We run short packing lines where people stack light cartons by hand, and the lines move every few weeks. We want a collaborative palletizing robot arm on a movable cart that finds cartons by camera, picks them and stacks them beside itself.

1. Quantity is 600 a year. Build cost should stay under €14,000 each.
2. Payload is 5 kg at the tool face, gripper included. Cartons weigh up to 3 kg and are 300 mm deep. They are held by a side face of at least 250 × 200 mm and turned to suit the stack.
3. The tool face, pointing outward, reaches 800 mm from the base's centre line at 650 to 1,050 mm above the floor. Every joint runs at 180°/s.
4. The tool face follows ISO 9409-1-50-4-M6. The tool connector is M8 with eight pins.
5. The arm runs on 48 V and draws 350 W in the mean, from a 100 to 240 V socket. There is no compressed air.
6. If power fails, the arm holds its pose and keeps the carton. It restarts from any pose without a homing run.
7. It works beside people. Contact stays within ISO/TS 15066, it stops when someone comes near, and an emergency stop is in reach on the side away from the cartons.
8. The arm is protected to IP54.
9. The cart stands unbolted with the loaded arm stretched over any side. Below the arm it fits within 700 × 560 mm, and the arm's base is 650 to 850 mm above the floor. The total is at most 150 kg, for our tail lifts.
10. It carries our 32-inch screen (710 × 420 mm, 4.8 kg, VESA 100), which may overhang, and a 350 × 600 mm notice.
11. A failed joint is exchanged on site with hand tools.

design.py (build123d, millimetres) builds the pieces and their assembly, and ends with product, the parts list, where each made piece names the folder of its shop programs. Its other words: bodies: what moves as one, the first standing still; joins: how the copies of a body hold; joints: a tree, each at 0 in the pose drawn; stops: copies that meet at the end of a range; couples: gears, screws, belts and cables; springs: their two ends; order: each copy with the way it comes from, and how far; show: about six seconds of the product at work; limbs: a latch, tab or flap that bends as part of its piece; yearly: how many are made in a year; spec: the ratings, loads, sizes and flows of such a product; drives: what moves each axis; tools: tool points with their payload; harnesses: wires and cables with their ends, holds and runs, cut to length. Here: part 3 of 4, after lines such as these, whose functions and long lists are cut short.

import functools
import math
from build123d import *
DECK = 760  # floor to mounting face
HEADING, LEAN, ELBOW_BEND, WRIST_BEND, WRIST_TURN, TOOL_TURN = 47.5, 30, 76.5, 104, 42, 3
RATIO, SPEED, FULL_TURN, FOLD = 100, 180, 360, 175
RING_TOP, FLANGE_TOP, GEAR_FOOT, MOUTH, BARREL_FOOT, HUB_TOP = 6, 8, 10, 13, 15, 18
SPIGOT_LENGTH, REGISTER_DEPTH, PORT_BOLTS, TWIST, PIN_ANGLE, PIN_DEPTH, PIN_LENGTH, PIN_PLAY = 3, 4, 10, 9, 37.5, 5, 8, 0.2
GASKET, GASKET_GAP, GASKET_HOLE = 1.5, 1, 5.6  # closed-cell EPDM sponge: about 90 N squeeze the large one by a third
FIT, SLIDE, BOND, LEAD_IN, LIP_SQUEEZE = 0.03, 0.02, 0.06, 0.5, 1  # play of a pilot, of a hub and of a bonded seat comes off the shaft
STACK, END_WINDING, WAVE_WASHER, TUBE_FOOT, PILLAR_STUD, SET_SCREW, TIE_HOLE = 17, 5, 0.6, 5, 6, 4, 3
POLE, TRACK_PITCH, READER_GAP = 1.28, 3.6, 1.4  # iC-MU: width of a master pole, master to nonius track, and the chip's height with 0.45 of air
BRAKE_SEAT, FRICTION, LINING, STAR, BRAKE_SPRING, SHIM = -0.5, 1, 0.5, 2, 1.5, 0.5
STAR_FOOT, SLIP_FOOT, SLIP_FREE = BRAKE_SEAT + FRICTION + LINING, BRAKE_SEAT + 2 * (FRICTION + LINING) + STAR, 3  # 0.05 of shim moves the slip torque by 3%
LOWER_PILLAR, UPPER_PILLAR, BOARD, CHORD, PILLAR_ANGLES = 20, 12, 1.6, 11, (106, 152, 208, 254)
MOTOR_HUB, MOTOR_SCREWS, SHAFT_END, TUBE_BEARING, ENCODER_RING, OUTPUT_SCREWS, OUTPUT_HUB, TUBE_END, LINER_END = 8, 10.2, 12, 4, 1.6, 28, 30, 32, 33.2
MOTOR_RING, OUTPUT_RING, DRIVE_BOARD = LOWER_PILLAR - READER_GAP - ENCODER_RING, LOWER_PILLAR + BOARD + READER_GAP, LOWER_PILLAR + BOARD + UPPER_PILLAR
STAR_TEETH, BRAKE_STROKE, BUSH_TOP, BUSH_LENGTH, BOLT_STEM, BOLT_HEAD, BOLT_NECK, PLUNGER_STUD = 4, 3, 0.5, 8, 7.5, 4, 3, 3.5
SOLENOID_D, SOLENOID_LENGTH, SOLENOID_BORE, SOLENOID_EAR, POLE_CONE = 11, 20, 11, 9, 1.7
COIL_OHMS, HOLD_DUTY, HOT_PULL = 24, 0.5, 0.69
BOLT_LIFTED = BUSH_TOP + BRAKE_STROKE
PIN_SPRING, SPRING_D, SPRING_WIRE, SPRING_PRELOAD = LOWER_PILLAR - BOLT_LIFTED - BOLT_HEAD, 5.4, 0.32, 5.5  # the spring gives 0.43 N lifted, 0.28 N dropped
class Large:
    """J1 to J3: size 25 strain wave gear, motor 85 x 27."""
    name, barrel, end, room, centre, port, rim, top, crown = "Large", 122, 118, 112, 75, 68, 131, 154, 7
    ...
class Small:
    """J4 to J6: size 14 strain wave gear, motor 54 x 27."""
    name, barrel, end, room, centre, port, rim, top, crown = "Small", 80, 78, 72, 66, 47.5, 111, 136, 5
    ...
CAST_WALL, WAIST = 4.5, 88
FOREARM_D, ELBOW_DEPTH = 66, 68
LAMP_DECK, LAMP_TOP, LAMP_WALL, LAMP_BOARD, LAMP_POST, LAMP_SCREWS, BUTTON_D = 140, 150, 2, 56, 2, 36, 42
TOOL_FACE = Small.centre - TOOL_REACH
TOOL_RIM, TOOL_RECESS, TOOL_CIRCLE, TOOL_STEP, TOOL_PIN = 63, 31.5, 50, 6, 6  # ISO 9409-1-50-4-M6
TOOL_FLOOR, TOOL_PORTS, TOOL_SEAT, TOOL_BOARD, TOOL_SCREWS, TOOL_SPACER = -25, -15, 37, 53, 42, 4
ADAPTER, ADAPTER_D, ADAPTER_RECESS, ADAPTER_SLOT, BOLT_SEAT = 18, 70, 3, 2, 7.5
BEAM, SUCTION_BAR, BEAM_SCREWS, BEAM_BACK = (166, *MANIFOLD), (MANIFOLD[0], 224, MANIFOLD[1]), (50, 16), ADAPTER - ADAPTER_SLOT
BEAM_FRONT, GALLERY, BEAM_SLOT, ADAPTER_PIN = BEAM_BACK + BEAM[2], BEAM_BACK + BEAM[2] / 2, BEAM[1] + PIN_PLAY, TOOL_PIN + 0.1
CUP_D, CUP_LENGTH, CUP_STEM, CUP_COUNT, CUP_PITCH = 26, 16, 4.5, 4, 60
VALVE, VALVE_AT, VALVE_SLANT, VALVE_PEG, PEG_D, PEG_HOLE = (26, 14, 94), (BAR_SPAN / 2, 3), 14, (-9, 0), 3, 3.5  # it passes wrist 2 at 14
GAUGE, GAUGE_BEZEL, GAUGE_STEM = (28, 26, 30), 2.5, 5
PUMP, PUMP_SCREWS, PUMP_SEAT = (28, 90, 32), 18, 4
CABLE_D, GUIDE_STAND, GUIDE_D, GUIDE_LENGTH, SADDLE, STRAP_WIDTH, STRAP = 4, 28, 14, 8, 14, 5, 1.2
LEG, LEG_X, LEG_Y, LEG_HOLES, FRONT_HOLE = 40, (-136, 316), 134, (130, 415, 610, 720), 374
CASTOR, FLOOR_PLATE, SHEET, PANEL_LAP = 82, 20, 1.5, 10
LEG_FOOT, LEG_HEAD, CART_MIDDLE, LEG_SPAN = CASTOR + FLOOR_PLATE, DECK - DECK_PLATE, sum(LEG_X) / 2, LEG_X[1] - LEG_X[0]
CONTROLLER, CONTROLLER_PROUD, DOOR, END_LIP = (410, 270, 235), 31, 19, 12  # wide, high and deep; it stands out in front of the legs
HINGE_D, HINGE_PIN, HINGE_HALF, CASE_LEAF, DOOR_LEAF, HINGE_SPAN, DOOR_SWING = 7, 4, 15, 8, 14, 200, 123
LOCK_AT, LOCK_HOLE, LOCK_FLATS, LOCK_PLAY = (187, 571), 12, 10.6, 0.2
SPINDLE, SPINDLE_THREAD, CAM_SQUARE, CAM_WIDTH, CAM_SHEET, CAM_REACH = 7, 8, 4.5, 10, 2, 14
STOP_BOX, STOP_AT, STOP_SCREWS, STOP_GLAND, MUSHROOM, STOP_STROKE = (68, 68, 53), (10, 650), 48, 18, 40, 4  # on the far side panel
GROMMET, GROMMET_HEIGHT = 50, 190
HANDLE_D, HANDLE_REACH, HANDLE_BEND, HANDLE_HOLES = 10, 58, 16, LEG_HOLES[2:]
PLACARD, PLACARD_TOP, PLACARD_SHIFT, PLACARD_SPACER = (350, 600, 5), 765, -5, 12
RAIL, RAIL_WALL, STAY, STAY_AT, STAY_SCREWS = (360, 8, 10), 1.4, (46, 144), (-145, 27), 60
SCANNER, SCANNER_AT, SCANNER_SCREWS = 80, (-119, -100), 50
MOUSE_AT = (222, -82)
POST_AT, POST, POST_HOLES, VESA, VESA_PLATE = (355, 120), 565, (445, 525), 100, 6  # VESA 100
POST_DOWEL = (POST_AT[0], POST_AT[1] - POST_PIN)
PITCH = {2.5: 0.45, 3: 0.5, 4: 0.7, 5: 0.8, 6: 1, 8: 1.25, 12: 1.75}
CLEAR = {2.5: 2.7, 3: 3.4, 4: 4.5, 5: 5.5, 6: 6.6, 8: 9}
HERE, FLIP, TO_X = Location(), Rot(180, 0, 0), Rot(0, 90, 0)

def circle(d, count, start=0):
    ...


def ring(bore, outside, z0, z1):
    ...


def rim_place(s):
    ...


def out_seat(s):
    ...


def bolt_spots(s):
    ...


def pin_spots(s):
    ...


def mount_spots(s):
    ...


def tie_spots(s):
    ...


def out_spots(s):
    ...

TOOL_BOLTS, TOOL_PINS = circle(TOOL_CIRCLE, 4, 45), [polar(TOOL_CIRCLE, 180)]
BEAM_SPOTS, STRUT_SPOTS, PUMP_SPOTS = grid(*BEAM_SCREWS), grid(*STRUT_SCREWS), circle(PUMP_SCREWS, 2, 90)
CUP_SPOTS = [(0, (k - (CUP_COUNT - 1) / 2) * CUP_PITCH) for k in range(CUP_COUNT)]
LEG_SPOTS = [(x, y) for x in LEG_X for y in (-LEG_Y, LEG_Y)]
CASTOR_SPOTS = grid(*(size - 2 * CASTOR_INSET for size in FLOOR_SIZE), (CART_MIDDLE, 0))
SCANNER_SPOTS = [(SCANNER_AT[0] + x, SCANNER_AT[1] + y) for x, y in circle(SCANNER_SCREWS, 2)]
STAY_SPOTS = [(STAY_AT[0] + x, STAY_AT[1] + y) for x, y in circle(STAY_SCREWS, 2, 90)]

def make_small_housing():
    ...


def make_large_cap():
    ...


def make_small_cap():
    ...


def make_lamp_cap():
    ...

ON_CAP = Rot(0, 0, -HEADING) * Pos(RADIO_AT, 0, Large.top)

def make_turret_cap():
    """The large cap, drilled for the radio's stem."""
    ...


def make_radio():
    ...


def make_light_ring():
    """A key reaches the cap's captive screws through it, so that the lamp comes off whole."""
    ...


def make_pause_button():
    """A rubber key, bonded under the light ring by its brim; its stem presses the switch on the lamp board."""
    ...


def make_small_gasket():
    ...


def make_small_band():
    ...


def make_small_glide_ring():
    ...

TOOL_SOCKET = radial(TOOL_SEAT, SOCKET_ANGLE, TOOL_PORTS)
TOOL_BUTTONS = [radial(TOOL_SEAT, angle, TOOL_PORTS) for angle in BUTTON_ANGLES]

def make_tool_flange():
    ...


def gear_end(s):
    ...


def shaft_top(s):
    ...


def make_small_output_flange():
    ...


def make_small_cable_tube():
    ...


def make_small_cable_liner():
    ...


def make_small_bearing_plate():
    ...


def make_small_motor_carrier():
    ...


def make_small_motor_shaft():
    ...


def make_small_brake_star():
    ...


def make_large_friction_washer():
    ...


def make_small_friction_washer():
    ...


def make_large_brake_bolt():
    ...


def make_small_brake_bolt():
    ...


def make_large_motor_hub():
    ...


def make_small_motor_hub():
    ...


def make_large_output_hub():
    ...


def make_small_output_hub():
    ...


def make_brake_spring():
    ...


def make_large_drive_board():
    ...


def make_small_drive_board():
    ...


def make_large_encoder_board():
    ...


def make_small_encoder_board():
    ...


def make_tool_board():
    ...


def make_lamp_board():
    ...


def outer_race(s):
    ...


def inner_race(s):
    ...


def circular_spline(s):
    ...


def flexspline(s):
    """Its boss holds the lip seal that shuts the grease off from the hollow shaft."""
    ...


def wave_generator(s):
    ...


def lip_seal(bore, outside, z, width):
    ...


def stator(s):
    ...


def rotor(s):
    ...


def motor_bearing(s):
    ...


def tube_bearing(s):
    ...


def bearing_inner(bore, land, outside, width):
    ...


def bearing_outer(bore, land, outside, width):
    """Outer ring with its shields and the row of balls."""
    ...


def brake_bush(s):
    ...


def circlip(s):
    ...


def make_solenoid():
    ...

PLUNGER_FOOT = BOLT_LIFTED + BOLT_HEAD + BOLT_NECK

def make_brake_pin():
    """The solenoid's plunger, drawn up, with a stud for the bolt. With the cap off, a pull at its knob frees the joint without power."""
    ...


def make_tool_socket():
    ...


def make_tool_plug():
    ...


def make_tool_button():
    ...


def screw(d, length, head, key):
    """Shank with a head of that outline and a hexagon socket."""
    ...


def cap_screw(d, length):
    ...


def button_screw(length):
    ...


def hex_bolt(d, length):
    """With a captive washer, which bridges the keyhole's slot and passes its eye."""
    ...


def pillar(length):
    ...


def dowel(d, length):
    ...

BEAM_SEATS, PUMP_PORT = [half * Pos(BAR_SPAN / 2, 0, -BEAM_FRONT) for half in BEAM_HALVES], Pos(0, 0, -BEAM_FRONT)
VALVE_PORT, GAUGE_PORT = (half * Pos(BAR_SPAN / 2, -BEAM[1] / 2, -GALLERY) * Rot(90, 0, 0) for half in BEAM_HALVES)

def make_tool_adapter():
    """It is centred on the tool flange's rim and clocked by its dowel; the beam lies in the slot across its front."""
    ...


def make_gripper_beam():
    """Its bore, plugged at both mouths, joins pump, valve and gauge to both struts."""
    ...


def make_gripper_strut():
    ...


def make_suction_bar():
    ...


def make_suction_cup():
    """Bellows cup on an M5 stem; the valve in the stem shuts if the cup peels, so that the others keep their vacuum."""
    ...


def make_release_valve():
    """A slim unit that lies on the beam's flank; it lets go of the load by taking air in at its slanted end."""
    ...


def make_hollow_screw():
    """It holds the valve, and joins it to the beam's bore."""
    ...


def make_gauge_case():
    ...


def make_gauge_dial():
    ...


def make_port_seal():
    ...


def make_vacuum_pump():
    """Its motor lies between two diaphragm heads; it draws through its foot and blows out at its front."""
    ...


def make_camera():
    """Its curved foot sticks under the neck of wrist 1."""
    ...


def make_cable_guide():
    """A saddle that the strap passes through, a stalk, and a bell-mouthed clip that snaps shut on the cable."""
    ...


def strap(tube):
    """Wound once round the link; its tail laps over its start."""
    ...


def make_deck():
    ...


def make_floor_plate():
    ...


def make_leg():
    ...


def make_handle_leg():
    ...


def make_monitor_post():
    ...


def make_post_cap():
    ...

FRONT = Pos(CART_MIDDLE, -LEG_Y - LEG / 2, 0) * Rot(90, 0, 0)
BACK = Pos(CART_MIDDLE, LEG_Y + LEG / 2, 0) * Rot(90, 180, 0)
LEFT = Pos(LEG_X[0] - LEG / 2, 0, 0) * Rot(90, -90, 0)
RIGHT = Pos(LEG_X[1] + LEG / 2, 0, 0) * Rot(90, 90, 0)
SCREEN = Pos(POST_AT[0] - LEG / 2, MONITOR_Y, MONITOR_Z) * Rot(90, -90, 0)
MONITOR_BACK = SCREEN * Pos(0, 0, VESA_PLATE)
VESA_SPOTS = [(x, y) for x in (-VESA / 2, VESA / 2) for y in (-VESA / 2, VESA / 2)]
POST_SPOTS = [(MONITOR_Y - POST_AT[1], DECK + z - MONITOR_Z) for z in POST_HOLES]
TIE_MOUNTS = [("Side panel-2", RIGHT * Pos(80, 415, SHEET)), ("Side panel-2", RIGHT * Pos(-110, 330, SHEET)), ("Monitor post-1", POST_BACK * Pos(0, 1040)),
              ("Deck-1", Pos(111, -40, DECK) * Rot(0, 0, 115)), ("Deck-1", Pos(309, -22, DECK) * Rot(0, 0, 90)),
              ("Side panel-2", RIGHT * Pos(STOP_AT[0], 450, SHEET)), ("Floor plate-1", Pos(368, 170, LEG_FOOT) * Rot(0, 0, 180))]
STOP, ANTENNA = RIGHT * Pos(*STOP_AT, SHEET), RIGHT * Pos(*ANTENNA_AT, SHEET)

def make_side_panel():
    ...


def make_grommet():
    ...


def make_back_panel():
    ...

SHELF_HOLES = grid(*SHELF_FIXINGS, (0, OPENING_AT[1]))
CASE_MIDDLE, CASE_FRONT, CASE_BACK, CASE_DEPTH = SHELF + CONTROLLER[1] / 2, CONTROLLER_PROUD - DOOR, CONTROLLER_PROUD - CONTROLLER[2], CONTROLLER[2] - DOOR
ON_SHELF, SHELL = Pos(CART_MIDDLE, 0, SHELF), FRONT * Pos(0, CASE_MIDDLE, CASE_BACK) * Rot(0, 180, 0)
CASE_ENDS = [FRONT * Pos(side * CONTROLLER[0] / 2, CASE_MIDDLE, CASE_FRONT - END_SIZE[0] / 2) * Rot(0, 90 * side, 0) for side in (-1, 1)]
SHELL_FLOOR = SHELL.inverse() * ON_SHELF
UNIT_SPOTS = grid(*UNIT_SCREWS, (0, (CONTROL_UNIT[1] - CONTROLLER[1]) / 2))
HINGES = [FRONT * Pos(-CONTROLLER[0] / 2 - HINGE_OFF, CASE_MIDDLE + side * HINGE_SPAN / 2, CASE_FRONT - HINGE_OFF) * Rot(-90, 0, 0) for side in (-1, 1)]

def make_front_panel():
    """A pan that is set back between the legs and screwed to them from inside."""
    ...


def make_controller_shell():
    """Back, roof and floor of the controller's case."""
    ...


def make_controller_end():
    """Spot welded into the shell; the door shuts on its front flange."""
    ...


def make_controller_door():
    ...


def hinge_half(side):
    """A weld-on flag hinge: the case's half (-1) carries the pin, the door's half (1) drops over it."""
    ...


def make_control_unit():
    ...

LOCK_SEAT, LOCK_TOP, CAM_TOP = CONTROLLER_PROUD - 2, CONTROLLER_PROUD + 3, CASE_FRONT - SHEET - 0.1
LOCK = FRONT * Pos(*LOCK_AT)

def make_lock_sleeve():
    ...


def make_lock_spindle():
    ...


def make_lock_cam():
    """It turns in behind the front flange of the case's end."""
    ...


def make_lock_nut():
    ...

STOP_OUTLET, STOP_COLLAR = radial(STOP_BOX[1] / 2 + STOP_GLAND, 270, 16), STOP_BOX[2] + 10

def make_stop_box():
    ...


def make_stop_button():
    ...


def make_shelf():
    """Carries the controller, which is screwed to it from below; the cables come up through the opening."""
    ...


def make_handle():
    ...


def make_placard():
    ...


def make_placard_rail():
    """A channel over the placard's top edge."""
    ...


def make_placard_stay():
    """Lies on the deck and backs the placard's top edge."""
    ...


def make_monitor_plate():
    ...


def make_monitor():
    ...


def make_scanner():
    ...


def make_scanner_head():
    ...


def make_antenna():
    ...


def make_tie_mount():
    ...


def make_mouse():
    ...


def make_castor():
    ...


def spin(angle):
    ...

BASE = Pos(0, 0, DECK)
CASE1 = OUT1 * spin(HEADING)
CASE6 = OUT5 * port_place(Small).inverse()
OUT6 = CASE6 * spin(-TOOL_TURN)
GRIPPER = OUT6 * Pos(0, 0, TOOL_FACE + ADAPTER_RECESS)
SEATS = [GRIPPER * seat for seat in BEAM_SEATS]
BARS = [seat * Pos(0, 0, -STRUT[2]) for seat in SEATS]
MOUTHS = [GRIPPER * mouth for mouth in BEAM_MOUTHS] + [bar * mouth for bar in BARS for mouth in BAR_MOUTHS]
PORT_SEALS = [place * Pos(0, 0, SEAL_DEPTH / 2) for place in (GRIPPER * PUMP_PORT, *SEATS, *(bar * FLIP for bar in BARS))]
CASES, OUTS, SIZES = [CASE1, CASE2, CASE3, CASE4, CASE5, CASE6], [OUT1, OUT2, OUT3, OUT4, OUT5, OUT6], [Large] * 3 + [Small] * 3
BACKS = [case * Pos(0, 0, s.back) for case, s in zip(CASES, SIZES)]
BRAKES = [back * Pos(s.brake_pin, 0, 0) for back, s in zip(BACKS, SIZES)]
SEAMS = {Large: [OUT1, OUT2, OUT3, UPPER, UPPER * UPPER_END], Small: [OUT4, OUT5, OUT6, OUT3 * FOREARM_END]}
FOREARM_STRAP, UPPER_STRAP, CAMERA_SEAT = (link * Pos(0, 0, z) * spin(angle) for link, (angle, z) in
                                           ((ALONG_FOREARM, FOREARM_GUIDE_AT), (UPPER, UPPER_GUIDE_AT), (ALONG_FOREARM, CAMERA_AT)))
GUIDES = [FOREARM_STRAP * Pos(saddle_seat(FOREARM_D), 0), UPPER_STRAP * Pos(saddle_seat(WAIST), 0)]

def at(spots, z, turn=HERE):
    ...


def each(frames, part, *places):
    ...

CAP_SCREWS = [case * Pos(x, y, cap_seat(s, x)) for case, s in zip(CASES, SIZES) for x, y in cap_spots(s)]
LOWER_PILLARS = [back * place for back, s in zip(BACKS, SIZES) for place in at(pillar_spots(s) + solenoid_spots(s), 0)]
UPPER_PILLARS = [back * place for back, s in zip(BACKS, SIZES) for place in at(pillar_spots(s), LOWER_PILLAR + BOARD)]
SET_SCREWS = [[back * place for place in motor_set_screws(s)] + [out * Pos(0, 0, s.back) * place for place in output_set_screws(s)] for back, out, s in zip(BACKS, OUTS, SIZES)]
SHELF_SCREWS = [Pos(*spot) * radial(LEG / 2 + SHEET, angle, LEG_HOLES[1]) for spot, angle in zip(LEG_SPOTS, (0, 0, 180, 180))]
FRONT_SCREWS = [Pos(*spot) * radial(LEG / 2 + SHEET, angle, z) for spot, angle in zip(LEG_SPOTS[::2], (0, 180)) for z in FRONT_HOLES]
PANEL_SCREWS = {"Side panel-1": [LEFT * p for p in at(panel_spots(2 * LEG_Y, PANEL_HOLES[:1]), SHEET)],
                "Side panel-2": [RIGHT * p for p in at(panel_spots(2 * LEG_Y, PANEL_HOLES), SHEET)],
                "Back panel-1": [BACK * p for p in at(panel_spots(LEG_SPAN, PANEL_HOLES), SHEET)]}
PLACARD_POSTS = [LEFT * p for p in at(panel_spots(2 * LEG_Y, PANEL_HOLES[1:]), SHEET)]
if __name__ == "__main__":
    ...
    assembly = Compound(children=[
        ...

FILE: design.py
        *each(BACKS[:3], make_large_friction_washer(), Pos(0, 0, BRAKE_SEAT), Pos(0, 0, SLIP_FOOT - FRICTION)),  # Large friction washer
        *each(BACKS[:3], ring(Large.tail + 1, Large.lining, 0, LINING), Pos(0, 0, STAR_FOOT - LINING), Pos(0, 0, STAR_FOOT + STAR)),  # Large brake lining
        *each(BACKS[:3], ring(Large.tail + 0.4, Large.tail + 6, 0, BRAKE_SPRING), Pos(0, 0, SLIP_FOOT)),  # Large slip spring
        *each(BACKS[:3], ring(Large.tail + 0.1, Large.tail + 6, 0, SHIM), Pos(0, 0, SLIP_FOOT + BRAKE_SPRING)),  # Large slip shim
        *each(CASES[:3], circlip(Large)),  # Large circlip
        *each(OUTS[:3], bearing_inner(*tube_bearing(Large)), Pos(0, 0, shaft_top(Large))),  # Large tube bearing inner
        *each(CASES[:3], bearing_outer(*tube_bearing(Large)), Pos(0, 0, shaft_top(Large))),  # Large tube bearing outer
        *each(BACKS[:3], make_large_motor_hub()),  # Large motor hub
        *each(BACKS[:3], ring(Large.encoder_bore, Large.encoder, 0, ENCODER_RING), Pos(0, 0, MOTOR_RING)),  # Large motor encoder ring
        *each(OUTS[:3], make_large_output_hub(), Pos(0, 0, Large.back)),  # Large output hub
        *each(OUTS[:3], ring(Large.encoder_bore, Large.encoder, 0, ENCODER_RING), Pos(0, 0, Large.back + OUTPUT_RING)),  # Large output encoder ring
        *each(BRAKES[:3], brake_bush(Large)),  # Large brake bush
        *each(BRAKES[:3], make_large_brake_bolt(), Pos(0, 0, BOLT_LIFTED)),  # Large brake bolt
        *each(BACKS[:3], make_large_encoder_board(), Pos(0, 0, LOWER_PILLAR)),  # Large encoder board
        *each(BACKS[:3], make_large_drive_board(), Pos(0, 0, DRIVE_BOARD)),  # Large drive board
        *each(CASES[3:], make_small_housing()),  # Small housing
        *each(CASES[3:], make_small_gasket(), rim_place(Small) * Pos(0, 0, (GASKET_GAP - GASKET) / 2)),  # Small gasket
        *each(SEAMS[Small], make_small_band()),  # Small band
        *each(SEAMS[Small], make_small_glide_ring()),  # Small glide ring
        *each(SEAMS[Small], hex_bolt(Small.bolt, Small.bolt_length), *at(bolt_spots(Small), FLANGE_TOP)),  # Small port bolt
        *each(SEAMS[Small], dowel(Small.pin, PIN_LENGTH), *at(pin_spots(Small), -PIN_DEPTH)),  # Small locating pin
        *each(OUTS[3:], make_small_output_flange()),  # Small output flange
        *each(OUTS[3:], cap_screw(Small.out, Small.out_length), *at(out_spots(Small), out_seat(Small), FLIP)),  # Small output screw
        *each(OUTS[3:], make_small_cable_tube()),  # Small cable tube
        *each(OUTS[3:], make_small_cable_liner()),  # Small cable liner
        *each(OUTS[3:], inner_race(Small)),  # Small crossed roller inner
        *each(CASES[3:], outer_race(Small)),  # Small crossed roller outer
        *each(CASES[3:], lip_seal(Small.race - LIP_SQUEEZE, Small.seal, GEAR_FOOT + 1, Small.seal_width)),  # Small output seal
        *each(OUTS[3:], flexspline(Small)),  # Small flexspline
        *each(OUTS[3:], lip_seal(Small.nose - LIP_SQUEEZE / 2, Small.nose_seal, Small.race_top, Small.seal_width)),  # Small inner seal
        *each(CASES[3:], circular_spline(Small)),  # Small circular spline
        *each(CASES[3:], wave_generator(Small)),  # Small wave generator
        *each(CASES[3:], cap_screw(3, Small.tie_length), *at(tie_spots(Small), Small.flange_foot, FLIP)),  # Small cartridge screw
        *each(CASES[3:], cap_screw(Small.mount, Small.mount_length), *at(mount_spots(Small), Small.carrier_seat + Small.shoulder)),  # Small mounting screw
        *each(CASES[3:], make_small_bearing_plate()),  # Small bearing plate
        *each(CASES[3:], lip_seal(Small.track - LIP_SQUEEZE / 2, Small.shaft_seal, 0, Small.seal_width), Pos(0, 0, gear_end(Small) + 0.5 + Small.seal_width) * FLIP),  # Small shaft seal
        *each(CASES[3:], make_small_motor_carrier()),  # Small motor carrier
        *each(CASES[3:], stator(Small)),  # Small stator
        *each(CASES[3:], rotor(Small)),  # Small rotor
        *each(CASES[3:], make_small_motor_shaft()),  # Small motor shaft
        *each(CASES[3:], bearing_inner(*motor_bearing(Small)), Pos(0, 0, Small.front_bearing), Pos(0, 0, Small.rear_bearing)),  # Small bearing inner
        *each(CASES[3:], bearing_outer(*motor_bearing(Small)), Pos(0, 0, Small.front_bearing), Pos(0, 0, Small.rear_bearing)),  # Small bearing outer
        *each(CASES[3:], ring(Small.bearing - 4.4, Small.bearing - 0.4, 0, WAVE_WASHER), Pos(0, 0, Small.rear_bearing + Small.bearing_width)),  # Small wave washer
        *each(BACKS[3:], make_small_brake_star(), Pos(0, 0, STAR_FOOT)),  # Small brake star
        *each(BACKS[3:], make_small_friction_washer(), Pos(0, 0, BRAKE_SEAT), Pos(0, 0, SLIP_FOOT - FRICTION)),  # Small friction washer
        *each(BACKS[3:], ring(Small.tail + 1, Small.lining, 0, LINING), Pos(0, 0, STAR_FOOT - LINING), Pos(0, 0, STAR_FOOT + STAR)),  # Small brake lining
        *each(BACKS[3:], ring(Small.tail + 0.4, Small.tail + 6, 0, BRAKE_SPRING), Pos(0, 0, SLIP_FOOT)),  # Small slip spring
        *each(BACKS[3:], ring(Small.tail + 0.1, Small.tail + 6, 0, SHIM), Pos(0, 0, SLIP_FOOT + BRAKE_SPRING)),  # Small slip shim
        *each(CASES[3:], circlip(Small)),  # Small circlip
        *each(OUTS[3:], bearing_inner(*tube_bearing(Small)), Pos(0, 0, shaft_top(Small))),  # Small tube bearing inner
        *each(CASES[3:], bearing_outer(*tube_bearing(Small)), Pos(0, 0, shaft_top(Small))),  # Small tube bearing outer
        *each(BACKS[3:], make_small_motor_hub()),  # Small motor hub
        *each(BACKS[3:], ring(Small.encoder_bore, Small.encoder, 0, ENCODER_RING), Pos(0, 0, MOTOR_RING)),  # Small motor encoder ring
        *each(OUTS[3:], make_small_output_hub(), Pos(0, 0, Small.back)),  # Small output hub
        *each(OUTS[3:], ring(Small.encoder_bore, Small.encoder, 0, ENCODER_RING), Pos(0, 0, Small.back + OUTPUT_RING)),  # Small output encoder ring
        *each(BRAKES[3:], brake_bush(Small)),  # Small brake bush
        *each(BRAKES[3:], make_small_brake_bolt(), Pos(0, 0, BOLT_LIFTED)),  # Small brake bolt
        *each(BACKS[3:], make_small_encoder_board(), Pos(0, 0, LOWER_PILLAR)),  # Small encoder board
        *each(BACKS[3:], make_small_drive_board(), Pos(0, 0, DRIVE_BOARD)),  # Small drive board
        CASE1 * make_turret_cap(),  # Turret cap-1
        *each(CASES[1:3], make_large_cap()),  # Large cap
        *each(CASES[3:5], make_small_cap()),  # Small cap
        *each(CAP_SCREWS, cap_screw(3, 10)),  # Cap screw
        *each(sum(SET_SCREWS, []), screw(2.5, SET_SCREW, [(1.25, 0)], 1.3)),  # Set screw
        *each(LOWER_PILLARS, pillar(LOWER_PILLAR)),  # Lower pillar
        *each(UPPER_PILLARS, pillar(UPPER_PILLAR)),  # Upper pillar
        *each(UPPER_PILLARS, cap_screw(2.5, 6), Pos(0, 0, UPPER_PILLAR + BOARD)),  # Board screw
        *each(BRAKES, make_solenoid()),  # Brake solenoid
        *each(BRAKES, make_brake_pin()),  # Brake pin
        *each(BRAKES, make_brake_spring(), Pos(0, 0, LOWER_PILLAR - PIN_SPRING)),  # Brake spring
        *each(BRAKES, cap_screw(2.5, 6), *at(circle(2 * SOLENOID_EAR, 2, 90), LOWER_PILLAR + BOARD)),  # Solenoid screw
        CASE6 * make_lamp_cap(),  # Lamp cap-1
        CASE6 * Pos(0, 0, LAMP_DECK + LAMP_POST) * make_lamp_board(),  # Lamp board-1
        *each([CASE6], screw(2.2, 6.5, [(1.1, 0), (2.1, 0), (2.1, 1.8, 0.7)], 1.3), *at(circle(LAMP_SCREWS, 2), LAMP_DECK + LAMP_POST + BOARD)),  # Lamp screw
        CASE6 * make_light_ring(),  # Light ring-1
        CASE6 * make_pause_button(),  # Pause button-1
        OUT6 * make_tool_flange(),  # Tool flange-1
        OUT6 * Pos(0, 0, TOOL_FLOOR + TOOL_SPACER) * make_tool_board(),  # Tool board-1
        *each([OUT6], ring(CLEAR[2.5], 5, 0, TOOL_SPACER), *at(circle(TOOL_SCREWS, 2), TOOL_FLOOR)),  # Tool board spacer
        *each([OUT6], cap_screw(2.5, 10), *at(circle(TOOL_SCREWS, 2), TOOL_FLOOR + TOOL_SPACER + BOARD)),  # Tool board screw
        OUT6 * TOOL_SOCKET * make_tool_socket(),  # Tool socket-1
        OUT6 * TOOL_SOCKET * make_tool_plug(),  # Tool plug-1
        *each([OUT6], make_tool_button(), *TOOL_BUTTONS),  # Tool button
        CASE1 * ON_CAP * make_radio(),  # Radio-1
        GRIPPER * make_tool_adapter(),  # Tool adapter-1
        *each([GRIPPER], cap_screw(6, 12), *at(TOOL_BOLTS, -BOLT_SEAT, FLIP)),  # Tool bolt

        *each([OUT6], dowel(TOOL_PIN, 10), *at(TOOL_PINS, TOOL_FACE - 4)),  # Tool dowel
        GRIPPER * make_gripper_beam(),  # Gripper beam-1
        *each([GRIPPER], cap_screw(4, 25), *at(BEAM_SPOTS, -BEAM_FRONT, FLIP)),  # Beam screw
        *each(BARS, make_gripper_strut()),  # Gripper strut
        *each(SEATS, cap_screw(4, 25), *at(STRUT_SPOTS, BEAM[2])),  # Strut screw
        *each(BARS, make_suction_bar()),  # Suction bar
        *each(BARS, cap_screw(4, 25), *at(STRUT_SPOTS, -SUCTION_BAR[2], FLIP)),  # Bar screw
        *each(MOUTHS, screw(6, 6, [(3, 0)], 3)),  # Gallery plug
        *each(BARS, make_suction_cup(), *at(CUP_SPOTS, -SUCTION_BAR[2])),  # Suction cup
        *each(PORT_SEALS, make_port_seal()),  # Port seal
        GRIPPER * make_release_valve(),  # Release valve-1
        GRIPPER * VALVE_PORT * Pos(0, 0, VALVE[1]) * make_hollow_screw(),  # Hollow screw-1
        GRIPPER * GAUGE_PORT * make_gauge_case(),  # Gauge case-1
        GRIPPER * GAUGE_PORT * make_gauge_dial(),  # Gauge dial-1
        GRIPPER * PUMP_PORT * make_vacuum_pump(),  # Vacuum pump-1
        *each([GRIPPER], cap_screw(3, 16), *at(PUMP_SPOTS, -BEAM_BACK - PUMP_SEAT)),  # Pump screw
        CAMERA_SEAT * make_camera(),  # Camera-1
        *each(GUIDES, make_cable_guide()),  # Cable guide
        FOREARM_STRAP * strap(FOREARM_D),  # Forearm strap-1
        UPPER_STRAP * strap(WAIST),  # Upper strap-1
        Pos(0, 0, LEG_HEAD) * make_deck(),  # Deck-1
        Pos(0, 0, CASTOR) * make_floor_plate(),  # Floor plate-1
        *each(at(LEG_SPOTS[:2] + LEG_SPOTS[3:], LEG_FOOT), make_leg()),  # Leg
        Pos(*LEG_SPOTS[2], LEG_FOOT) * make_handle_leg(),  # Handle leg-1
        *each(at(LEG_SPOTS, DECK), screw(8, 30, [(4, -4.96), (8.96, 0)], 5)),  # Deck screw
        *each(at(LEG_SPOTS, CASTOR, FLIP), cap_screw(8, 35)),  # Floor screw
        *each(at(CASTOR_SPOTS[:2], 0) + at(CASTOR_SPOTS[2:], 0, spin(180)), make_castor()),  # Castor
        FRONT * make_front_panel(),  # Front panel-1
        BACK * make_back_panel(),  # Back panel-1
        *each([LEFT, RIGHT], make_side_panel()),  # Side panel
        *each(sum(PANEL_SCREWS.values(), []), button_screw(10)),  # Panel screw
        *each(FRONT_SCREWS, button_screw(10)),  # Front screw
        SHELL * make_controller_shell(),  # Controller shell-1
        *each(CASE_ENDS, make_controller_end()),  # Controller end
        FRONT * make_controller_door(),  # Controller door-1
        *each(HINGES, hinge_half(-1)),  # Hinge pin
        *each(HINGES, hinge_half(1)),  # Hinge socket
        ON_SHELF * make_control_unit(),  # Control unit-1
        *each([SHELL], cap_screw(6, 12), *at(UNIT_SPOTS, 0)),  # Unit screw
        *each([ON_SHELF], cap_screw(6, 12), *at(SHELF_HOLES, -SHEET, FLIP)),  # Controller screw
        LOCK * make_lock_sleeve(),  # Lock sleeve-1
        LOCK * make_lock_spindle(),  # Lock spindle-1
        LOCK * make_lock_cam(),  # Lock cam-1
        LOCK * Pos(0, 0, CAM_TOP - CAM_SHEET) * FLIP * cap_screw(3, 8),  # Lock screw-1
        LOCK * Pos(0, 0, CONTROLLER_PROUD - SHEET) * FLIP * make_lock_nut(),  # Lock nut-1
        STOP * make_stop_box(),  # Stop box-1
        STOP * make_stop_button(),  # Stop button-1
        *each([STOP], cap_screw(4, 8), *at(circle(STOP_SCREWS, 2), -SHEET, FLIP)),  # Stop box screw
        ON_SHELF * make_shelf(),  # Shelf-1
        *each(SHELF_SCREWS, button_screw(10)),  # Shelf screw
        *each([LEFT, RIGHT], make_grommet(), Pos(0, GROMMET_HEIGHT)),  # Grommet
        FRONT * Pos(LEG_SPAN / 2, HANDLE_HOLES[0], 0) * make_handle(),  # Handle-1
        *each([FRONT], cap_screw(5, 50), *at([(LEG_SPAN / 2, z) for z in HANDLE_HOLES], -LEG, FLIP)),  # Handle screw
        LEFT * Pos(0, 0, SHEET + PLACARD_SPACER) * make_placard(),  # Placard-1
        *each(PLACARD_POSTS, ring(5.3, 12, 0, PLACARD_SPACER)),  # Placard spacer
        *each(PLACARD_POSTS, button_screw(30), Pos(0, 0, PLACARD_SPACER + PLACARD[2])),  # Placard screw
        LEFT * Pos(-PLACARD_SHIFT, PLACARD_TOP + RAIL_WALL, SHEET + PLACARD_SPACER + PLACARD[2] / 2) * Rot(90, 0, 0) * make_placard_rail(),  # Placard rail-1
        BASE * make_placard_stay(),  # Placard stay-1
        *each(at(STAY_SPOTS, DECK + SHEET), button_screw(10)),  # Stay screw
        Pos(*SCANNER_AT, DECK) * make_scanner(),  # Scanner-1
        Pos(*SCANNER_AT, DECK) * make_scanner_head(),  # Scanner head-1
        *each(at(SCANNER_SPOTS, LEG_HEAD, FLIP), cap_screw(5, 20)),  # Scanner screw
        Pos(*POST_AT, DECK) * make_monitor_post(),  # Monitor post-1
        Pos(*POST_DOWEL, DECK - 10) * dowel(6, 20),  # Post dowel-1
        Pos(*POST_AT, DECK + POST) * make_post_cap(),  # Post cap-1
        Pos(*POST_AT, LEG_HEAD) * FLIP * cap_screw(8, 30),  # Post bolt-1
        SCREEN * make_monitor_plate(),  # Monitor plate-1
        *each([SCREEN], cap_screw(5, 45), *at(POST_SPOTS, -LEG, FLIP)),  # Post screw
        MONITOR_BACK * make_monitor(),  # Monitor-1
        *each([SCREEN], cap_screw(4, 12), *at(VESA_SPOTS, 0, FLIP)),  # Monitor screw
        Pos(*MOUSE_AT, DECK) * spin(-50) * make_mouse(),  # Mouse-1
        *each([place for _, place in TIE_MOUNTS], make_tie_mount()),  # Tie mount
        ANTENNA * make_antenna(),  # Antenna-1
    ])


# ---------------------------------------------------------------- the product
RED, PEARL, PALE, CART_GREY = "#a81e3c paint", "#e4e3e4 paint", "#dcdcde plastic", "#d2d3d4 paint"
CAST, BAR = "aluminium A356", "aluminium 6061-T6"
AXES = ["base", "shoulder", "elbow", "wrist 1", "wrist 2", "wrist 3"]
LINKS = ["cart", "turret", "upper arm", "forearm", "inner wrist", "outer wrist", "tool"]
CASE_LINK, OUT_LINK = [LINKS[k] for k in (1, 2, 2, 3, 4, 5)], [LINKS[k] for k in (0, 1, 3, 4, 5, 6)]
CAPS = ["Turret cap-1", "Large cap-1", "Large cap-2", "Small cap-1", "Small cap-2", "Lamp cap-1"]
# Each seam: size, number, the link it belongs to, the copy with the port and the one with the keyholes
JOINED = [(Large, 0, "cart", "Base-1", "Large output flange-1"), (Large, 1, "turret", "Large housing-1", "Large output flange-2"),
          (Large, 3, "upper arm", "Large housing-2", "Upper arm-1"), (Large, 4, "upper arm", "Large housing-3", "Upper arm-1"),
          (Large, 2, "forearm", "Forearm-1", "Large output flange-3"), (Small, 3, "forearm", "Small housing-1", "Forearm-1"),
          (Small, 0, "inner wrist", "Small housing-2", "Small output flange-1"), (Small, 1, "outer wrist", "Small housing-3", "Small output flange-2"),
          (Small, 2, "tool", "Tool flange-1", "Small output flange-3")]


def point(frame, x=0, y=0, z=0):
    return [round(v, 4) for v in (frame * Pos(x, y, z)).position]


def way(frame, x=0, y=0, z=1):
    return [round(v, 7) for v in (frame * Pos(x, y, z)).position - frame.position]


def copies(name, count, batch=0):
    return [f"{name}-{batch * count + k + 1}" for k in range(count)]


def own(j, *kinds):
    """The copies of these kinds in joint module j."""
    s = SIZES[j]
    shared = {"Cap screw": 3, "Set screw": 4, "Lower pillar": 6, "Upper pillar": 4, "Board screw": 4, "Solenoid screw": 2, "Brake solenoid": 1, "Brake pin": 1, "Brake spring": 1}
    counts = {"output screw": s.out_count, "cartridge screw": 3, "mounting screw": s.mount_count, "bearing inner": 2, "bearing outer": 2, "friction washer": 2, "brake lining": 2}
    return [c for kind in kinds for c in (copies(kind, shared[kind], j) if kind in shared else copies(f"{s.name} {kind}", counts.get(kind, 1), j % 3))]


def made(name, material, finish, **more):
    return {name: {"folder": name.lower().replace(" ", "_"), "material": material, "finish": finish, **more}}


def bought(what, material, finish, grams, **more):
    return {"bought": what, "material": material, "finish": finish, "grams": grams, **more}


def threads(d, z0, z1, spots=((0, 0),), male=False, pitch=None):
    return [{"male": male, "d": d, "pitch": pitch or PITCH[d], "from": [x, y, z0], "to": [x, y, z1]} for x, y in spots]


def module_pieces(s, gear, motor, bearing, thin_bearing, grams):
    n = s.name
    reducer = f"strain wave reducer, size {gear}, {RATIO}:1, hollow cup type with inner lip seal and a sealed crossed roller bearing of {s.race} pitch circle"
    sealed = f"ball bearing {thin_bearing}-2RS, {s.tube_end} x {s.tail} x {TUBE_BEARING}"
    magnet = f"axial nonius magnet ring {s.encoder} x {s.encoder_bore} on steel, {s.pole_pairs} and {s.pole_pairs - 1} pole pairs, {POLE} poles, {s.bits} bit"
    return {
        **made(f"{n} housing", CAST, RED), **made(f"{n} cap", "PC-ABS", PALE), **made(f"{n} gasket", "foam", "light grey rubber"),
        **made(f"{n} band", "rubber EPDM", "#d0cfcd rubber"), **made(f"{n} glide ring", "acetal (POM)", "white plastic", flexible=True),
        **made(f"{n} output flange", BAR, "aluminium"), **made(f"{n} cable tube", "stainless steel 304", "stainless steel"),
        **made(f"{n} cable liner", "PA6", "white plastic"), **made(f"{n} bearing plate", BAR, "aluminium"),
        **made(f"{n} motor carrier", BAR, "aluminium"), **made(f"{n} motor shaft", "alloy steel 42CrMo4", "steel"),
        **made(f"{n} brake star", "wear steel 450 HB", "steel"), **made(f"{n} encoder board", "FR4", "green"), **made(f"{n} drive board", "FR4", "green"),
        **made(f"{n} friction washer", "spring steel", "steel"), **made(f"{n} brake bolt", "alloy steel 42CrMo4", "steel"),
        **made(f"{n} motor hub", BAR, "aluminium"), **made(f"{n} output hub", BAR, "aluminium"),
        f"{n} crossed roller inner": bought(reducer, "steel", "steel", grams[0], threads=threads(s.out, GEAR_FOOT, GEAR_FOOT + 12, out_spots(s))),
        f"{n} crossed roller outer": bought(reducer, "steel", "steel", grams[1]),
        f"{n} circular spline": bought(reducer, "steel", "steel", grams[2], threads=threads(s.mount, s.gear_top, s.flange_foot, mount_spots(s))),
        f"{n} flexspline": bought(reducer, "steel", "steel", grams[3]),
        f"{n} wave generator": bought(reducer, "steel", "steel", grams[4]),
        f"{n} output seal": bought(reducer, "rubber NBR", "black rubber", 3), f"{n} inner seal": bought(reducer, "rubber NBR", "black rubber", 1),
        f"{n} stator": bought(motor, "steel", "copper", grams[5]),
        f"{n} rotor": bought(motor, "steel", "blackened steel", grams[6]),
        f"{n} shaft seal": bought(f"lip seal {s.track} x {s.shaft_seal} x {s.seal_width} NBR", "rubber NBR", "black rubber", 1.5),
        f"{n} bearing inner": {"bought": f"BEARING {bearing}"}, f"{n} bearing outer": {"bought": f"BEARING {bearing}"},
        f"{n} wave washer": bought(f"wave spring washer for a {s.bearing} bore, 1.6 free height", "spring steel", "steel", 0.6),
        f"{n} slip spring": bought(f"wave spring for a {s.tail} shaft, {SLIP_FREE} free, {s.slip_force} N at {BRAKE_SPRING} height", "spring steel", "steel", 2),
        f"{n} slip shim": bought(f"shim ring {s.tail} x {s.tail + 6}, picked from 0.2 to 1 in steps of 0.05 for a slip torque of {s.slip_torque} N m", "spring steel", "steel", 0.8),
        f"{n} brake lining": bought(f"dry friction ring {s.lining} x {s.tail + 1} x {LINING}, resin-bonded and metal-free, friction 0.35", "bakelite", "#4a3b2e plastic", 0.2),
        f"{n} tube bearing inner": bought(sealed, "steel", "steel", grams[9]), f"{n} tube bearing outer": bought(sealed, "steel", "steel", 2 * grams[9]),
        f"{n} brake bush": bought(f"hardened bush DIN 179 A {s.stem} x {BUSH_LENGTH}", "steel", "steel", grams[10]),
        f"{n} circlip": bought(f"circlip DIN 471 {s.tail} x {s.circlip}", "spring steel", "blackened steel", 1, flexible=True),
        f"{n} motor encoder ring": bought(magnet, "steel", "dark grey", grams[7]), f"{n} output encoder ring": bought(magnet, "steel", "dark grey", grams[7]),
        f"{n} port bolt": bought(f"hexagon bolt M{s.bolt} x {s.bolt_length} with small captive washer, ISO 10644", "steel", "steel", grams[8],
                                 threads=threads(s.bolt, 0, -s.bolt_length, male=True)),
        f"{n} locating pin": {"bought": f"ISO2338 {s.pin}x{PIN_LENGTH}"},
        f"{n} output screw": {"bought": f"ISO4762 M{s.out}x{s.out_length}"}, f"{n} cartridge screw": {"bought": f"ISO4762 M3x{s.tie_length}"},
        f"{n} mounting screw": {"bought": f"ISO4762 M{s.mount}x{s.mount_length}"},
    }


SOLENOID = f"tubular pull solenoid 11 x 20, {COIL_OHMS} ohm, 6 V 1.5 W without end and 12 V at 25% duty, with flange, threaded plunger and release knob"
LASER_SCANNER, CAM_LOCK = "safety laser scanner 80 x 80 x 95, 24 V 6 W", f"quarter-turn cam lock M{LOCK_HOLE} x 1 with detent"
STOP_STATION = "emergency stop station, latching 40 mm mushroom button, two positive-opening contacts, 24 V 2 A"
VACUUM_GAUGE = "square vacuum gauge 28 x 26, 0 to -1 bar, on a swivelling M5 stem with sealing ring"
STANDARD = {"Base bolt": "ISO4762 M8x25", "Base dowel": "ISO2338 8x16", "Cap screw": "ISO4762 M3x10", "Board screw": "ISO4762 M2.5x6",
            "Solenoid screw": "ISO4762 M2.5x6", "Lamp screw": "TAPPING 2.2x6.5", "Tool board screw": "ISO4762 M2.5x10", "Tool bolt": "ISO4762 M6x12",
            "Tool dowel": "ISO2338 6x10", "Gallery plug": "ISO4026 M6x6", "Pump screw": "ISO4762 M3x16",
            "Beam screw": "ISO4762 M4x25", "Strut screw": "ISO4762 M4x25", "Bar screw": "ISO4762 M4x25",
            "Front screw": "ISO7380 M5x10", "Unit screw": "ISO4762 M6x12", "Controller screw": "ISO4762 M6x12",
            "Deck screw": "ISO10642 M8x30", "Floor screw": "ISO4762 M8x35", "Panel screw": "ISO7380 M5x10", "Stop box screw": "ISO4762 M4x8",
            "Lock nut": "ISO4035 M12x1", "Lock screw": "ISO4762 M3x8", "Shelf screw": "ISO7380 M5x10", "Stay screw": "ISO7380 M5x10",
            "Set screw": "ISO4026 M2.5x4",
            "Handle screw": "ISO4762 M5x50", "Placard screw": "ISO7380 M5x30", "Scanner screw": "ISO4762 M5x20", "Post bolt": "ISO4762 M8x30",
            "Post screw": "ISO4762 M5x45", "Monitor screw": "ISO4762 M4x12", "Base washer": "ISO7089 M8", "Post dowel": "ISO2338 6x20", "Port seal": "ORING 8x1.5"}
PIECES = {
    **made("Base", CAST, PEARL), **made("Upper arm", CAST, PEARL), **made("Forearm", CAST, PEARL),
    **module_pieces(Large, 25, "frameless servo motor 85 x 27, 48 V, 1.45 N m", 6805, 6703, (610, 240, 420, 60, 160, 291, 120, 12, 3.8, 1.3, 1.9)),
    **module_pieces(Small, 14, "frameless servo motor 54 x 27, 48 V, 0.58 N m", 6803, 6700, (125, 95, 190, 18, 30, 131, 50, 4, 1.1, 0.6, 1.3)),
    **made("Brake spring", "spring steel", "steel"), **made("Lamp cap", "PC-ABS", PALE), **made("Lamp board", "FR4", "green"),
    **made("Light ring", "PC", "#f4f6ee plastic"), **made("Pause button", "rubber CR", "#34323e rubber"),
    **made("Tool flange", BAR, "aluminium"), **made("Tool board", "FR4", "green"), **made("Turret cap", "PC-ABS", PALE),
    **made("Tool adapter", BAR, "aluminium"), **made("Gripper beam", BAR, "#1b1b1d anodised"),
    **made("Gripper strut", "aluminium 6063-T6", "#1b1b1d anodised"), **made("Suction bar", "aluminium 6063-T6", "#1b1b1d anodised"),
    **made("Deck", "mild steel S235", CART_GREY), **made("Floor plate", "mild steel S235", CART_GREY),
    **made("Leg", "aluminium 6063-T6", "aluminium"), **made("Handle leg", "aluminium 6063-T6", "aluminium"),
    **made("Monitor post", "aluminium 6063-T6", "#1b1b1d anodised"),
    **made("Front panel", "steel DC01", "#a9adb8 paint"), **made("Back panel", "steel DC01", CART_GREY), **made("Side panel", "steel DC01", CART_GREY),
    **made("Controller shell", "steel DC01", PEARL), **made("Controller end", "steel DC01", PEARL), **made("Controller door", "steel DC01", PEARL),
    **made("Handle", "stainless steel 304", "stainless steel"),
    **made("Placard", "acrylic", "#e2c9b6 plastic"), **made("Monitor plate", "mild steel S235", "black paint"),
    **made("Shelf", "steel DC01", "#a9adb8 paint"),
    **made("Placard rail", "aluminium 6063-T6", "aluminium"), **made("Placard stay", "steel DC01", "white paint"),
    **{name: {"bought": size} for name, size in STANDARD.items()},
    **{name: bought(f"hexagon pillar M2.5 x {length}, male-female", "brass", "brass", length / 7,
                    threads=threads(2.5, 0, -PILLAR_STUD, male=True) + threads(2.5, length, length - PILLAR_STUD))
       for name, length in (("Lower pillar", LOWER_PILLAR), ("Upper pillar", UPPER_PILLAR))},
    "Brake solenoid": bought(SOLENOID, "steel", "zinc steel", 12),
    "Brake pin": bought(SOLENOID, "steel", "steel", 3, threads=threads(2.5, PLUNGER_FOOT, PLUNGER_FOOT - PLUNGER_STUD, male=True)),
    "Base socket": bought("M23 panel socket, 6 pins, 20 A, with potted leads, its earth pin bonded to its shell", "brass", "nickel", 35, threads=threads(20, 0, -12, male=True, pitch=1.5) + threads(23, 9, 20, male=True, pitch=1)),
    "Base plug": bought("M23 cable plug, 6 pins, 20 A", "brass", "nickel", 90, threads=threads(23, 9, 20, pitch=1)),
    "Tool socket": bought("M8 panel socket, 8 pins, with leads", "brass", "black", 5, threads=threads(8, 0, -9, male=True, pitch=0.5) + threads(6, 4, -2, pitch=0.5)),
    "Tool plug": bought("M8 right-angle plug, 8 pins", "TPU", "black plastic", 8, threads=threads(6, 4, -2, male=True, pitch=0.5)),
    "Tool button": bought("piezo push button 12 mm, 24 V 0.2 A, with leads", "stainless steel", "stainless steel", 7, threads=threads(12, 0, -9, male=True, pitch=0.75)),
    "Tool board spacer": bought("nylon spacer 2.7 x 5 x 4", "PA6", "white plastic", 0.1),
    "Suction cup": bought(f"bellows suction cup {CUP_D} mm on an M5 stem with sealing ring and flow-stop valve", "rubber NBR", "black rubber", 5, threads=threads(5, 0, CUP_STEM, male=True)),
    "Gauge case": bought(VACUUM_GAUGE, "PA6", "black plastic", 18, threads=threads(5, 0, -GAUGE_STEM, male=True)),
    "Gauge dial": bought(VACUUM_GAUGE, "PC", "white plastic", 1),
    "Hollow screw": bought("hollow screw M5 x 20 with two sealing rings", "brass", "nickel", 3, threads=threads(5, -VALVE[1], -VALVE[1] - 6, male=True)),
    "Release valve": bought("slim vacuum control valve: normally shut release valve, vacuum switch and a switched M5 outlet for the pump, 24 V 2 W", "PA6", "white plastic", 45),
    "Vacuum pump": bought("twin-head diaphragm vacuum pump for manifold mounting, with inlet filter, brushless 24 V 12 W, 10 l/min, 0.7 bar", "PA6", "black plastic", 150,
                          threads=threads(3, 0, -8, PUMP_SPOTS)),
    "Camera": bought("Ethernet camera with lens and lead on a curved self-adhesive foot, 48 V 3 W over its data pairs", "aluminium", "black", 30),
    "Radio": bought("self-adhesive Wi-Fi bridge with leads, 48 V 6 W, with a powered Ethernet port M8 D-coded", "ABS", "white plastic", 45),
    "Cable guide": bought(f"cable clip {CABLE_D} mm on a strap saddle", "PA6", "black plastic", 3),
    "Forearm strap": bought(f"hook-and-loop strap {STRAP_WIDTH} x 250", "fabric", "white fabric", 1, flexible=True),
    "Upper strap": bought(f"hook-and-loop strap {STRAP_WIDTH} x 330", "fabric", "white fabric", 1.4, flexible=True),
    "Castor": bought("levelling castor, 250 kg, M12 stem", "aluminium", "ivory paint", 620, threads=threads(12, CASTOR, CASTOR + 16, male=True)),
    "Lock sleeve": bought(CAM_LOCK, "brass", "black", 17, threads=threads(LOCK_HOLE, CONTROLLER_PROUD, CASE_FRONT, male=True, pitch=1)),
    "Lock spindle": bought(CAM_LOCK, "steel", "steel", 9, threads=threads(3, CAM_TOP - CAM_SHEET + 0.2, CAM_TOP + SPINDLE_THREAD)),
    "Lock cam": bought(f"flat cam for a {CAM_SQUARE} square, reach {CAM_REACH:g}", "steel", "zinc steel", 3),
    **{f"Hinge {half}": bought(f"weld-on lift-off flag hinge {HINGE_D} x {2 * HINGE_HALF}, {half} half", "steel", PEARL, 6) for half in ("pin", "socket")},
    "Control unit": bought("robot control unit on an earthed chassis: fused C14 inlet 100 to 240 V, 48 V 1000 W and 24 V supplies, 2 kJ capacitor buffer for both ahead of the contactors, brake resistor, two stop contactors, "
                           "safety inputs, computer with Wi-Fi on an SMA connector for an outside antenna, and fan", "steel", "zinc steel", 8500,
                           threads=threads(6, SHEET, SHEET + 12, SHELF_HOLES)
                           + [{**thread, **{end: point(SHELL_FLOOR.inverse(), *thread[end]) for end in ("from", "to")}} for thread in threads(6, -SHEET, -SHEET - 12, UNIT_SPOTS)]),
    "Stop box": bought(STOP_STATION, "PC", "yellow plastic", 150, threads=threads(4, 0, 8, circle(STOP_SCREWS, 2))),
    "Stop button": bought(STOP_STATION, "PA6", "red plastic", 25),
    "Grommet": bought(f"open grommet for a {GROMMET} hole", "rubber EPDM", "black rubber", 8),
    "Placard spacer": bought("nylon spacer 5.3 x 12 x 12", "PA6", "white plastic", 1),
    "Scanner": bought(LASER_SCANNER, "aluminium", "yellow paint", 600, threads=threads(5, 0, 10, circle(SCANNER_SCREWS, 2))),
    "Scanner head": bought(LASER_SCANNER, "PC", "black plastic", 200),
    "Monitor": bought("32 inch monitor with USB hub, 20 V 40 W over USB-C, VESA 100", "ABS", "#14161f plastic", 4800, threads=threads(4, 0, 10, VESA_SPOTS)),
    "Post cap": bought("end cap for a 40 x 40 extrusion, with a barbed peg", "PA6", "black plastic", 5),
    "Antenna": bought("self-adhesive Wi-Fi puck antenna for metal faces, with coaxial lead and SMA plug", "ABS", "black plastic", 18),
    "Tie mount": bought("self-adhesive cable tie mount 25 x 25", "PA6", "black plastic", 1.5),
    "Mouse": bought("wireless mouse", "ABS", "black plastic", 90),
}

BODIES = {link: [] for link in LINKS}
BODIES["upper arm"] += ["Upper arm-1", "Cable guide-2", "Upper strap-1"]
BODIES["forearm"] += ["Forearm-1", "Cable guide-1", "Forearm strap-1", "Camera-1"]
BODIES["outer wrist"] += ["Lamp board-1", "Light ring-1", "Pause button-1", *copies("Lamp screw", 2)]
BODIES["turret"] += ["Radio-1"]
BODIES["tool"] += ["Tool flange-1", "Tool board-1", "Tool socket-1", "Tool plug-1", "Tool dowel-1", "Tool adapter-1", "Gripper beam-1", "Release valve-1", "Gauge case-1", "Gauge dial-1",
                   "Vacuum pump-1", *copies("Tool board spacer", 2), *copies("Tool board screw", 2), *copies("Tool button", 2), *copies("Tool bolt", 4), *copies("Beam screw", 4),
                   *copies("Gripper strut", 2), *copies("Strut screw", 8), *copies("Suction bar", 2), *copies("Bar screw", 8), *copies("Gallery plug", 6),
                   *copies("Suction cup", 2 * CUP_COUNT), *copies("Port seal", 5), "Hollow screw-1", *copies("Pump screw", 2)]
BORED = ["Gripper beam-1", *copies("Suction bar", 2)]
JOINS = [["Light ring-1", "Lamp cap-1", "glue"], ["Pause button-1", "Light ring-1", "glue"], ["Tool dowel-1", "Tool flange-1", "press"],
         ["Base dowel-1", "Deck-1", "press"], ["Base dowel-2", "Deck-1", "press"], ["Post dowel-1", "Deck-1", "press"], ["Post cap-1", "Monitor post-1", "press"],
         *[[plug, bored, "glue"] for k, bored in enumerate(BORED) for plug in copies("Gallery plug", 2, k)],  # thread sealant
         ["Radio-1", "Turret cap-1", "glue"], ["Antenna-1", "Side panel-2", "glue"], ["Camera-1", "Small housing-1", "glue"],
         *[[f"{name}-{k}", onto, "weld"] for k in (1, 2)
           for name, onto in (("Controller end", "Controller shell-1"), ("Hinge pin", "Controller end-1"), ("Hinge socket", "Controller door-1"))],
         *[[f"Tie mount-{k + 1}", face, "glue"] for k, (face, _) in enumerate(TIE_MOUNTS)], ["Mouse-1", "Deck-1", "rests"],
         ["Placard rail-1", "Placard-1", "glue"], *[[f"Grommet-{k}", f"Side panel-{k}", "snap"] for k in (1, 2)],
         ["Forearm strap-1", "Forearm-1", "tie"], ["Forearm strap-1", "Cable guide-1", "tie"],
         ["Upper strap-1", "Upper arm-1", "tie"], ["Upper strap-1", "Cable guide-2", "tie"]]
for size, number, link, with_port, with_keyholes in JOINED:
    pin, glide, rubber = (f"{size.name} {kind}-{number + 1}" for kind in ("locating pin", "glide ring", "band"))
    BODIES[link] += [pin, glide, rubber, *copies(f"{size.name} port bolt", PORT_BOLTS, number)]
    JOINS += [[pin, with_port, "press"], [rubber, glide, "press"]]  # the band is stretched into its groove

# J2 and J4 run from -85 to 265 degrees, which is 175 each way from straight, like J3
RANGES = [[-FULL_TURN, FULL_TURN], [-FOLD - LEAN, FOLD - LEAN], [-FOLD - ELBOW_BEND, FOLD - ELBOW_BEND], [WRIST_BEND - FOLD, WRIST_BEND + FOLD],
          [-FULL_TURN, FULL_TURN], [-FULL_TURN, FULL_TURN]]
SENSE = (1, -1, -1, 1, -1, -1)
JOINTS, INNER_JOINTS, COUPLES, DRIVES, BRAKE_DRIVES, STOPS, SPRINGS = [], [], [], [], [], [], []
for j, (axis, case, size) in enumerate(zip(AXES, CASES, SIZES)):
    motor, brake, star = f"{axis} rotor", f"{axis} brake", f"{axis} star"
    BODIES[CASE_LINK[j]] += [CAPS[j], *own(j, "housing", "gasket", "crossed roller outer", "output seal", "circular spline", "cartridge screw", "mounting screw",
                                           "bearing plate", "shaft seal", "motor carrier", "stator", "bearing outer", "wave washer", "encoder board", "drive board",
                                           "Cap screw", "brake bush", "Lower pillar", "Upper pillar", "Board screw", "Solenoid screw", "Brake solenoid", "Brake spring")]
    set_screws = own(j, "Set screw")
    BODIES[OUT_LINK[j]] += set_screws[2:] + own(j, "output flange", "output screw", "cable tube", "cable liner", "crossed roller inner", "flexspline", "inner seal",
                                                "tube bearing inner", "output hub", "output encoder ring")
    BODIES[motor] = set_screws[:2] + own(j, "motor shaft", "wave generator", "rotor", "bearing inner", "friction washer", "brake lining", "slip spring", "slip shim", "circlip",
                                         "tube bearing outer", "motor hub", "motor encoder ring")
    BODIES[brake], BODIES[star] = own(j, "Brake pin", "brake bolt"), own(j, "brake star")
    JOINS += [[*own(j, a, b), how] for a, b, how in (
        ("stator", "motor carrier", "glue"), ("rotor", "motor shaft", "glue"), ("wave generator", "motor shaft", "glue"), ("motor encoder ring", "motor hub", "glue"),
        ("cable tube", "output flange", "glue"), ("output encoder ring", "output hub", "glue"), ("cable liner", "cable tube", "snap"),
        ("shaft seal", "bearing plate", "press"), ("brake bush", "motor carrier", "press"), ("circlip", "motor shaft", "snap"))]
    JOINS += [[inner, *own(j, "motor shaft"), "press"] for inner in own(j, "bearing inner")]
    JOINS += [[*pair, "glue"] for pair in zip(own(j, "brake lining"), own(j, "friction washer"))]
    JOINS += [[own(j, "bearing outer")[0], *own(j, "bearing plate"), "glue"]]
    JOINTS += [{"name": axis, "type": "hinge", "on": LINKS[j], "moves": LINKS[j + 1], "at": point(case, z=size.centre), "axis": way(case, z=SENSE[j]), "range": RANGES[j]}]
    output_sense = SENSE[j] if CASE_LINK[j] == LINKS[j] else -SENSE[j]
    # The star turns with its rotor, and slips on it only when the dropped pin stops it
    INNER_JOINTS += [{"name": motor, "type": "hinge", "on": CASE_LINK[j], "moves": motor, "at": point(case, z=size.centre), "axis": way(case, z=output_sense)},
                     {"name": star, "type": "hinge", "on": motor, "moves": star, "at": point(BACKS[j]), "axis": way(case),
                      "holds_by": [own(j, "brake lining")[1], *own(j, "brake star")]},
                     {"name": brake, "type": "slide", "on": CASE_LINK[j], "moves": brake, "at": point(BRAKES[j]), "axis": way(case, z=-1), "range": [0, BRAKE_STROKE]}]
    COUPLES += [{"follows": motor, "drive": axis, "ratio": -RATIO, "between": own(j, "wave generator", "flexspline"), "unit": True}]
    DRIVES += [{"joint": axis, "by": own(j, "stator", "rotor"), "rated": size.rated, "peak": size.peak, "speed": SPEED, "brake": True}]
    BRAKE_DRIVES += [{"joint": brake, "by": own(j, "Brake solenoid", "Brake pin"), "rated": HOT_PULL, "peak": 2, "speed": 200}]  # its pull at 12 V, dropped and seated
    STOPS += [{"joint": brake, "at": 0, "between": own(j, "Brake pin", "Brake solenoid")},
              {"joint": brake, "at": BRAKE_STROKE, "between": own(j, "brake bolt", "brake bush")}]
    SPRINGS += [{"copy": own(j, "Brake spring")[0], "from": [CASE_LINK[j], point(BRAKES[j], z=LOWER_PILLAR)], "to": [brake, point(BRAKES[j], z=LOWER_PILLAR - PIN_SPRING)]}]
BODIES["lock"], BODIES["stop button"] = ["Lock spindle-1", "Lock cam-1", "Lock screw-1"], ["Stop button-1"]
BODIES["door"] = ["Controller door-1", "Lock sleeve-1", "Lock nut-1", *copies("Hinge socket", 2)]
CART_JOINTS = [{"name": "door", "type": "hinge", "on": "cart", "moves": "door", "at": point(HINGES[0]), "axis": way(HINGES[0], z=-1), "range": [0, DOOR_SWING],
                "after": {"lock": 90}, "lifts_off": True, "holds_by": "hand"},
               {"name": "lock", "type": "hinge", "on": "door", "moves": "lock", "at": point(LOCK, z=LOCK_SEAT), "axis": way(LOCK), "range": [0, 90],
                "holds_by": ["Lock sleeve-1", "Lock spindle-1"]},
               {"name": "stop button", "type": "slide", "on": "cart", "moves": "stop button", "at": point(STOP, z=STOP_COLLAR), "axis": way(STOP, z=-1), "range": [0, STOP_STROKE],
                "holds_by": ["Stop box-1", "Stop button-1"]}]
STOPS += [{"joint": "door", "at": 0, "between": ["Controller door-1", "Controller end-2"]}, {"joint": "door", "at": DOOR_SWING, "between": ["Controller door-1", "Leg-1"]},
          *[{"joint": "lock", "at": end, "between": ["Lock spindle-1", "Lock sleeve-1"]} for end in (0, 90)],
          *[{"joint": "stop button", "at": end, "between": ["Stop button-1", "Stop box-1"]} for end in (0, STOP_STROKE)]]


# ---------------------------------------------------------------- order of assembly
def put(names, frame=HERE, travel=0):
    """These copies come along the frame's Z: from above, or from below if the travel is negative."""
    names = [names] if isinstance(names, str) else names
    return {"put": names, "from": way(frame, z=math.copysign(1, travel)), "travel": abs(travel)} if travel else {"put": names}


def group(name, *steps):
    return {"group": name, "steps": list(steps)}


def port_steps(copy):
    """The locating pin and the ten bolts go into a port before it meets its flange."""
    s, number = next(seam[:2] for seam in JOINED if seam[3] == copy)
    return [put(f"{s.name} locating pin-{number + 1}", SEAMS[s][number], 20), put(copies(f"{s.name} port bolt", PORT_BOLTS, number), SEAMS[s][number], 25)]


def seam_steps(name, seam, side):
    """Push on, twist home, tighten through the seam, and close it. side is 1 if the keyholes come to the bolts."""
    s, number = JOINED[seam][:2]
    frame = SEAMS[s][number]
    return [{**put(name, frame, 30 * side), "turn": {"at": point(frame), "axis": way(frame), "angle": -TWIST * side}},
            {"put": [f"{s.name} glide ring-{number + 1}"], "in_place": "wound"}, {"put": [f"{s.name} band-{number + 1}"], "in_place": "opened"}]
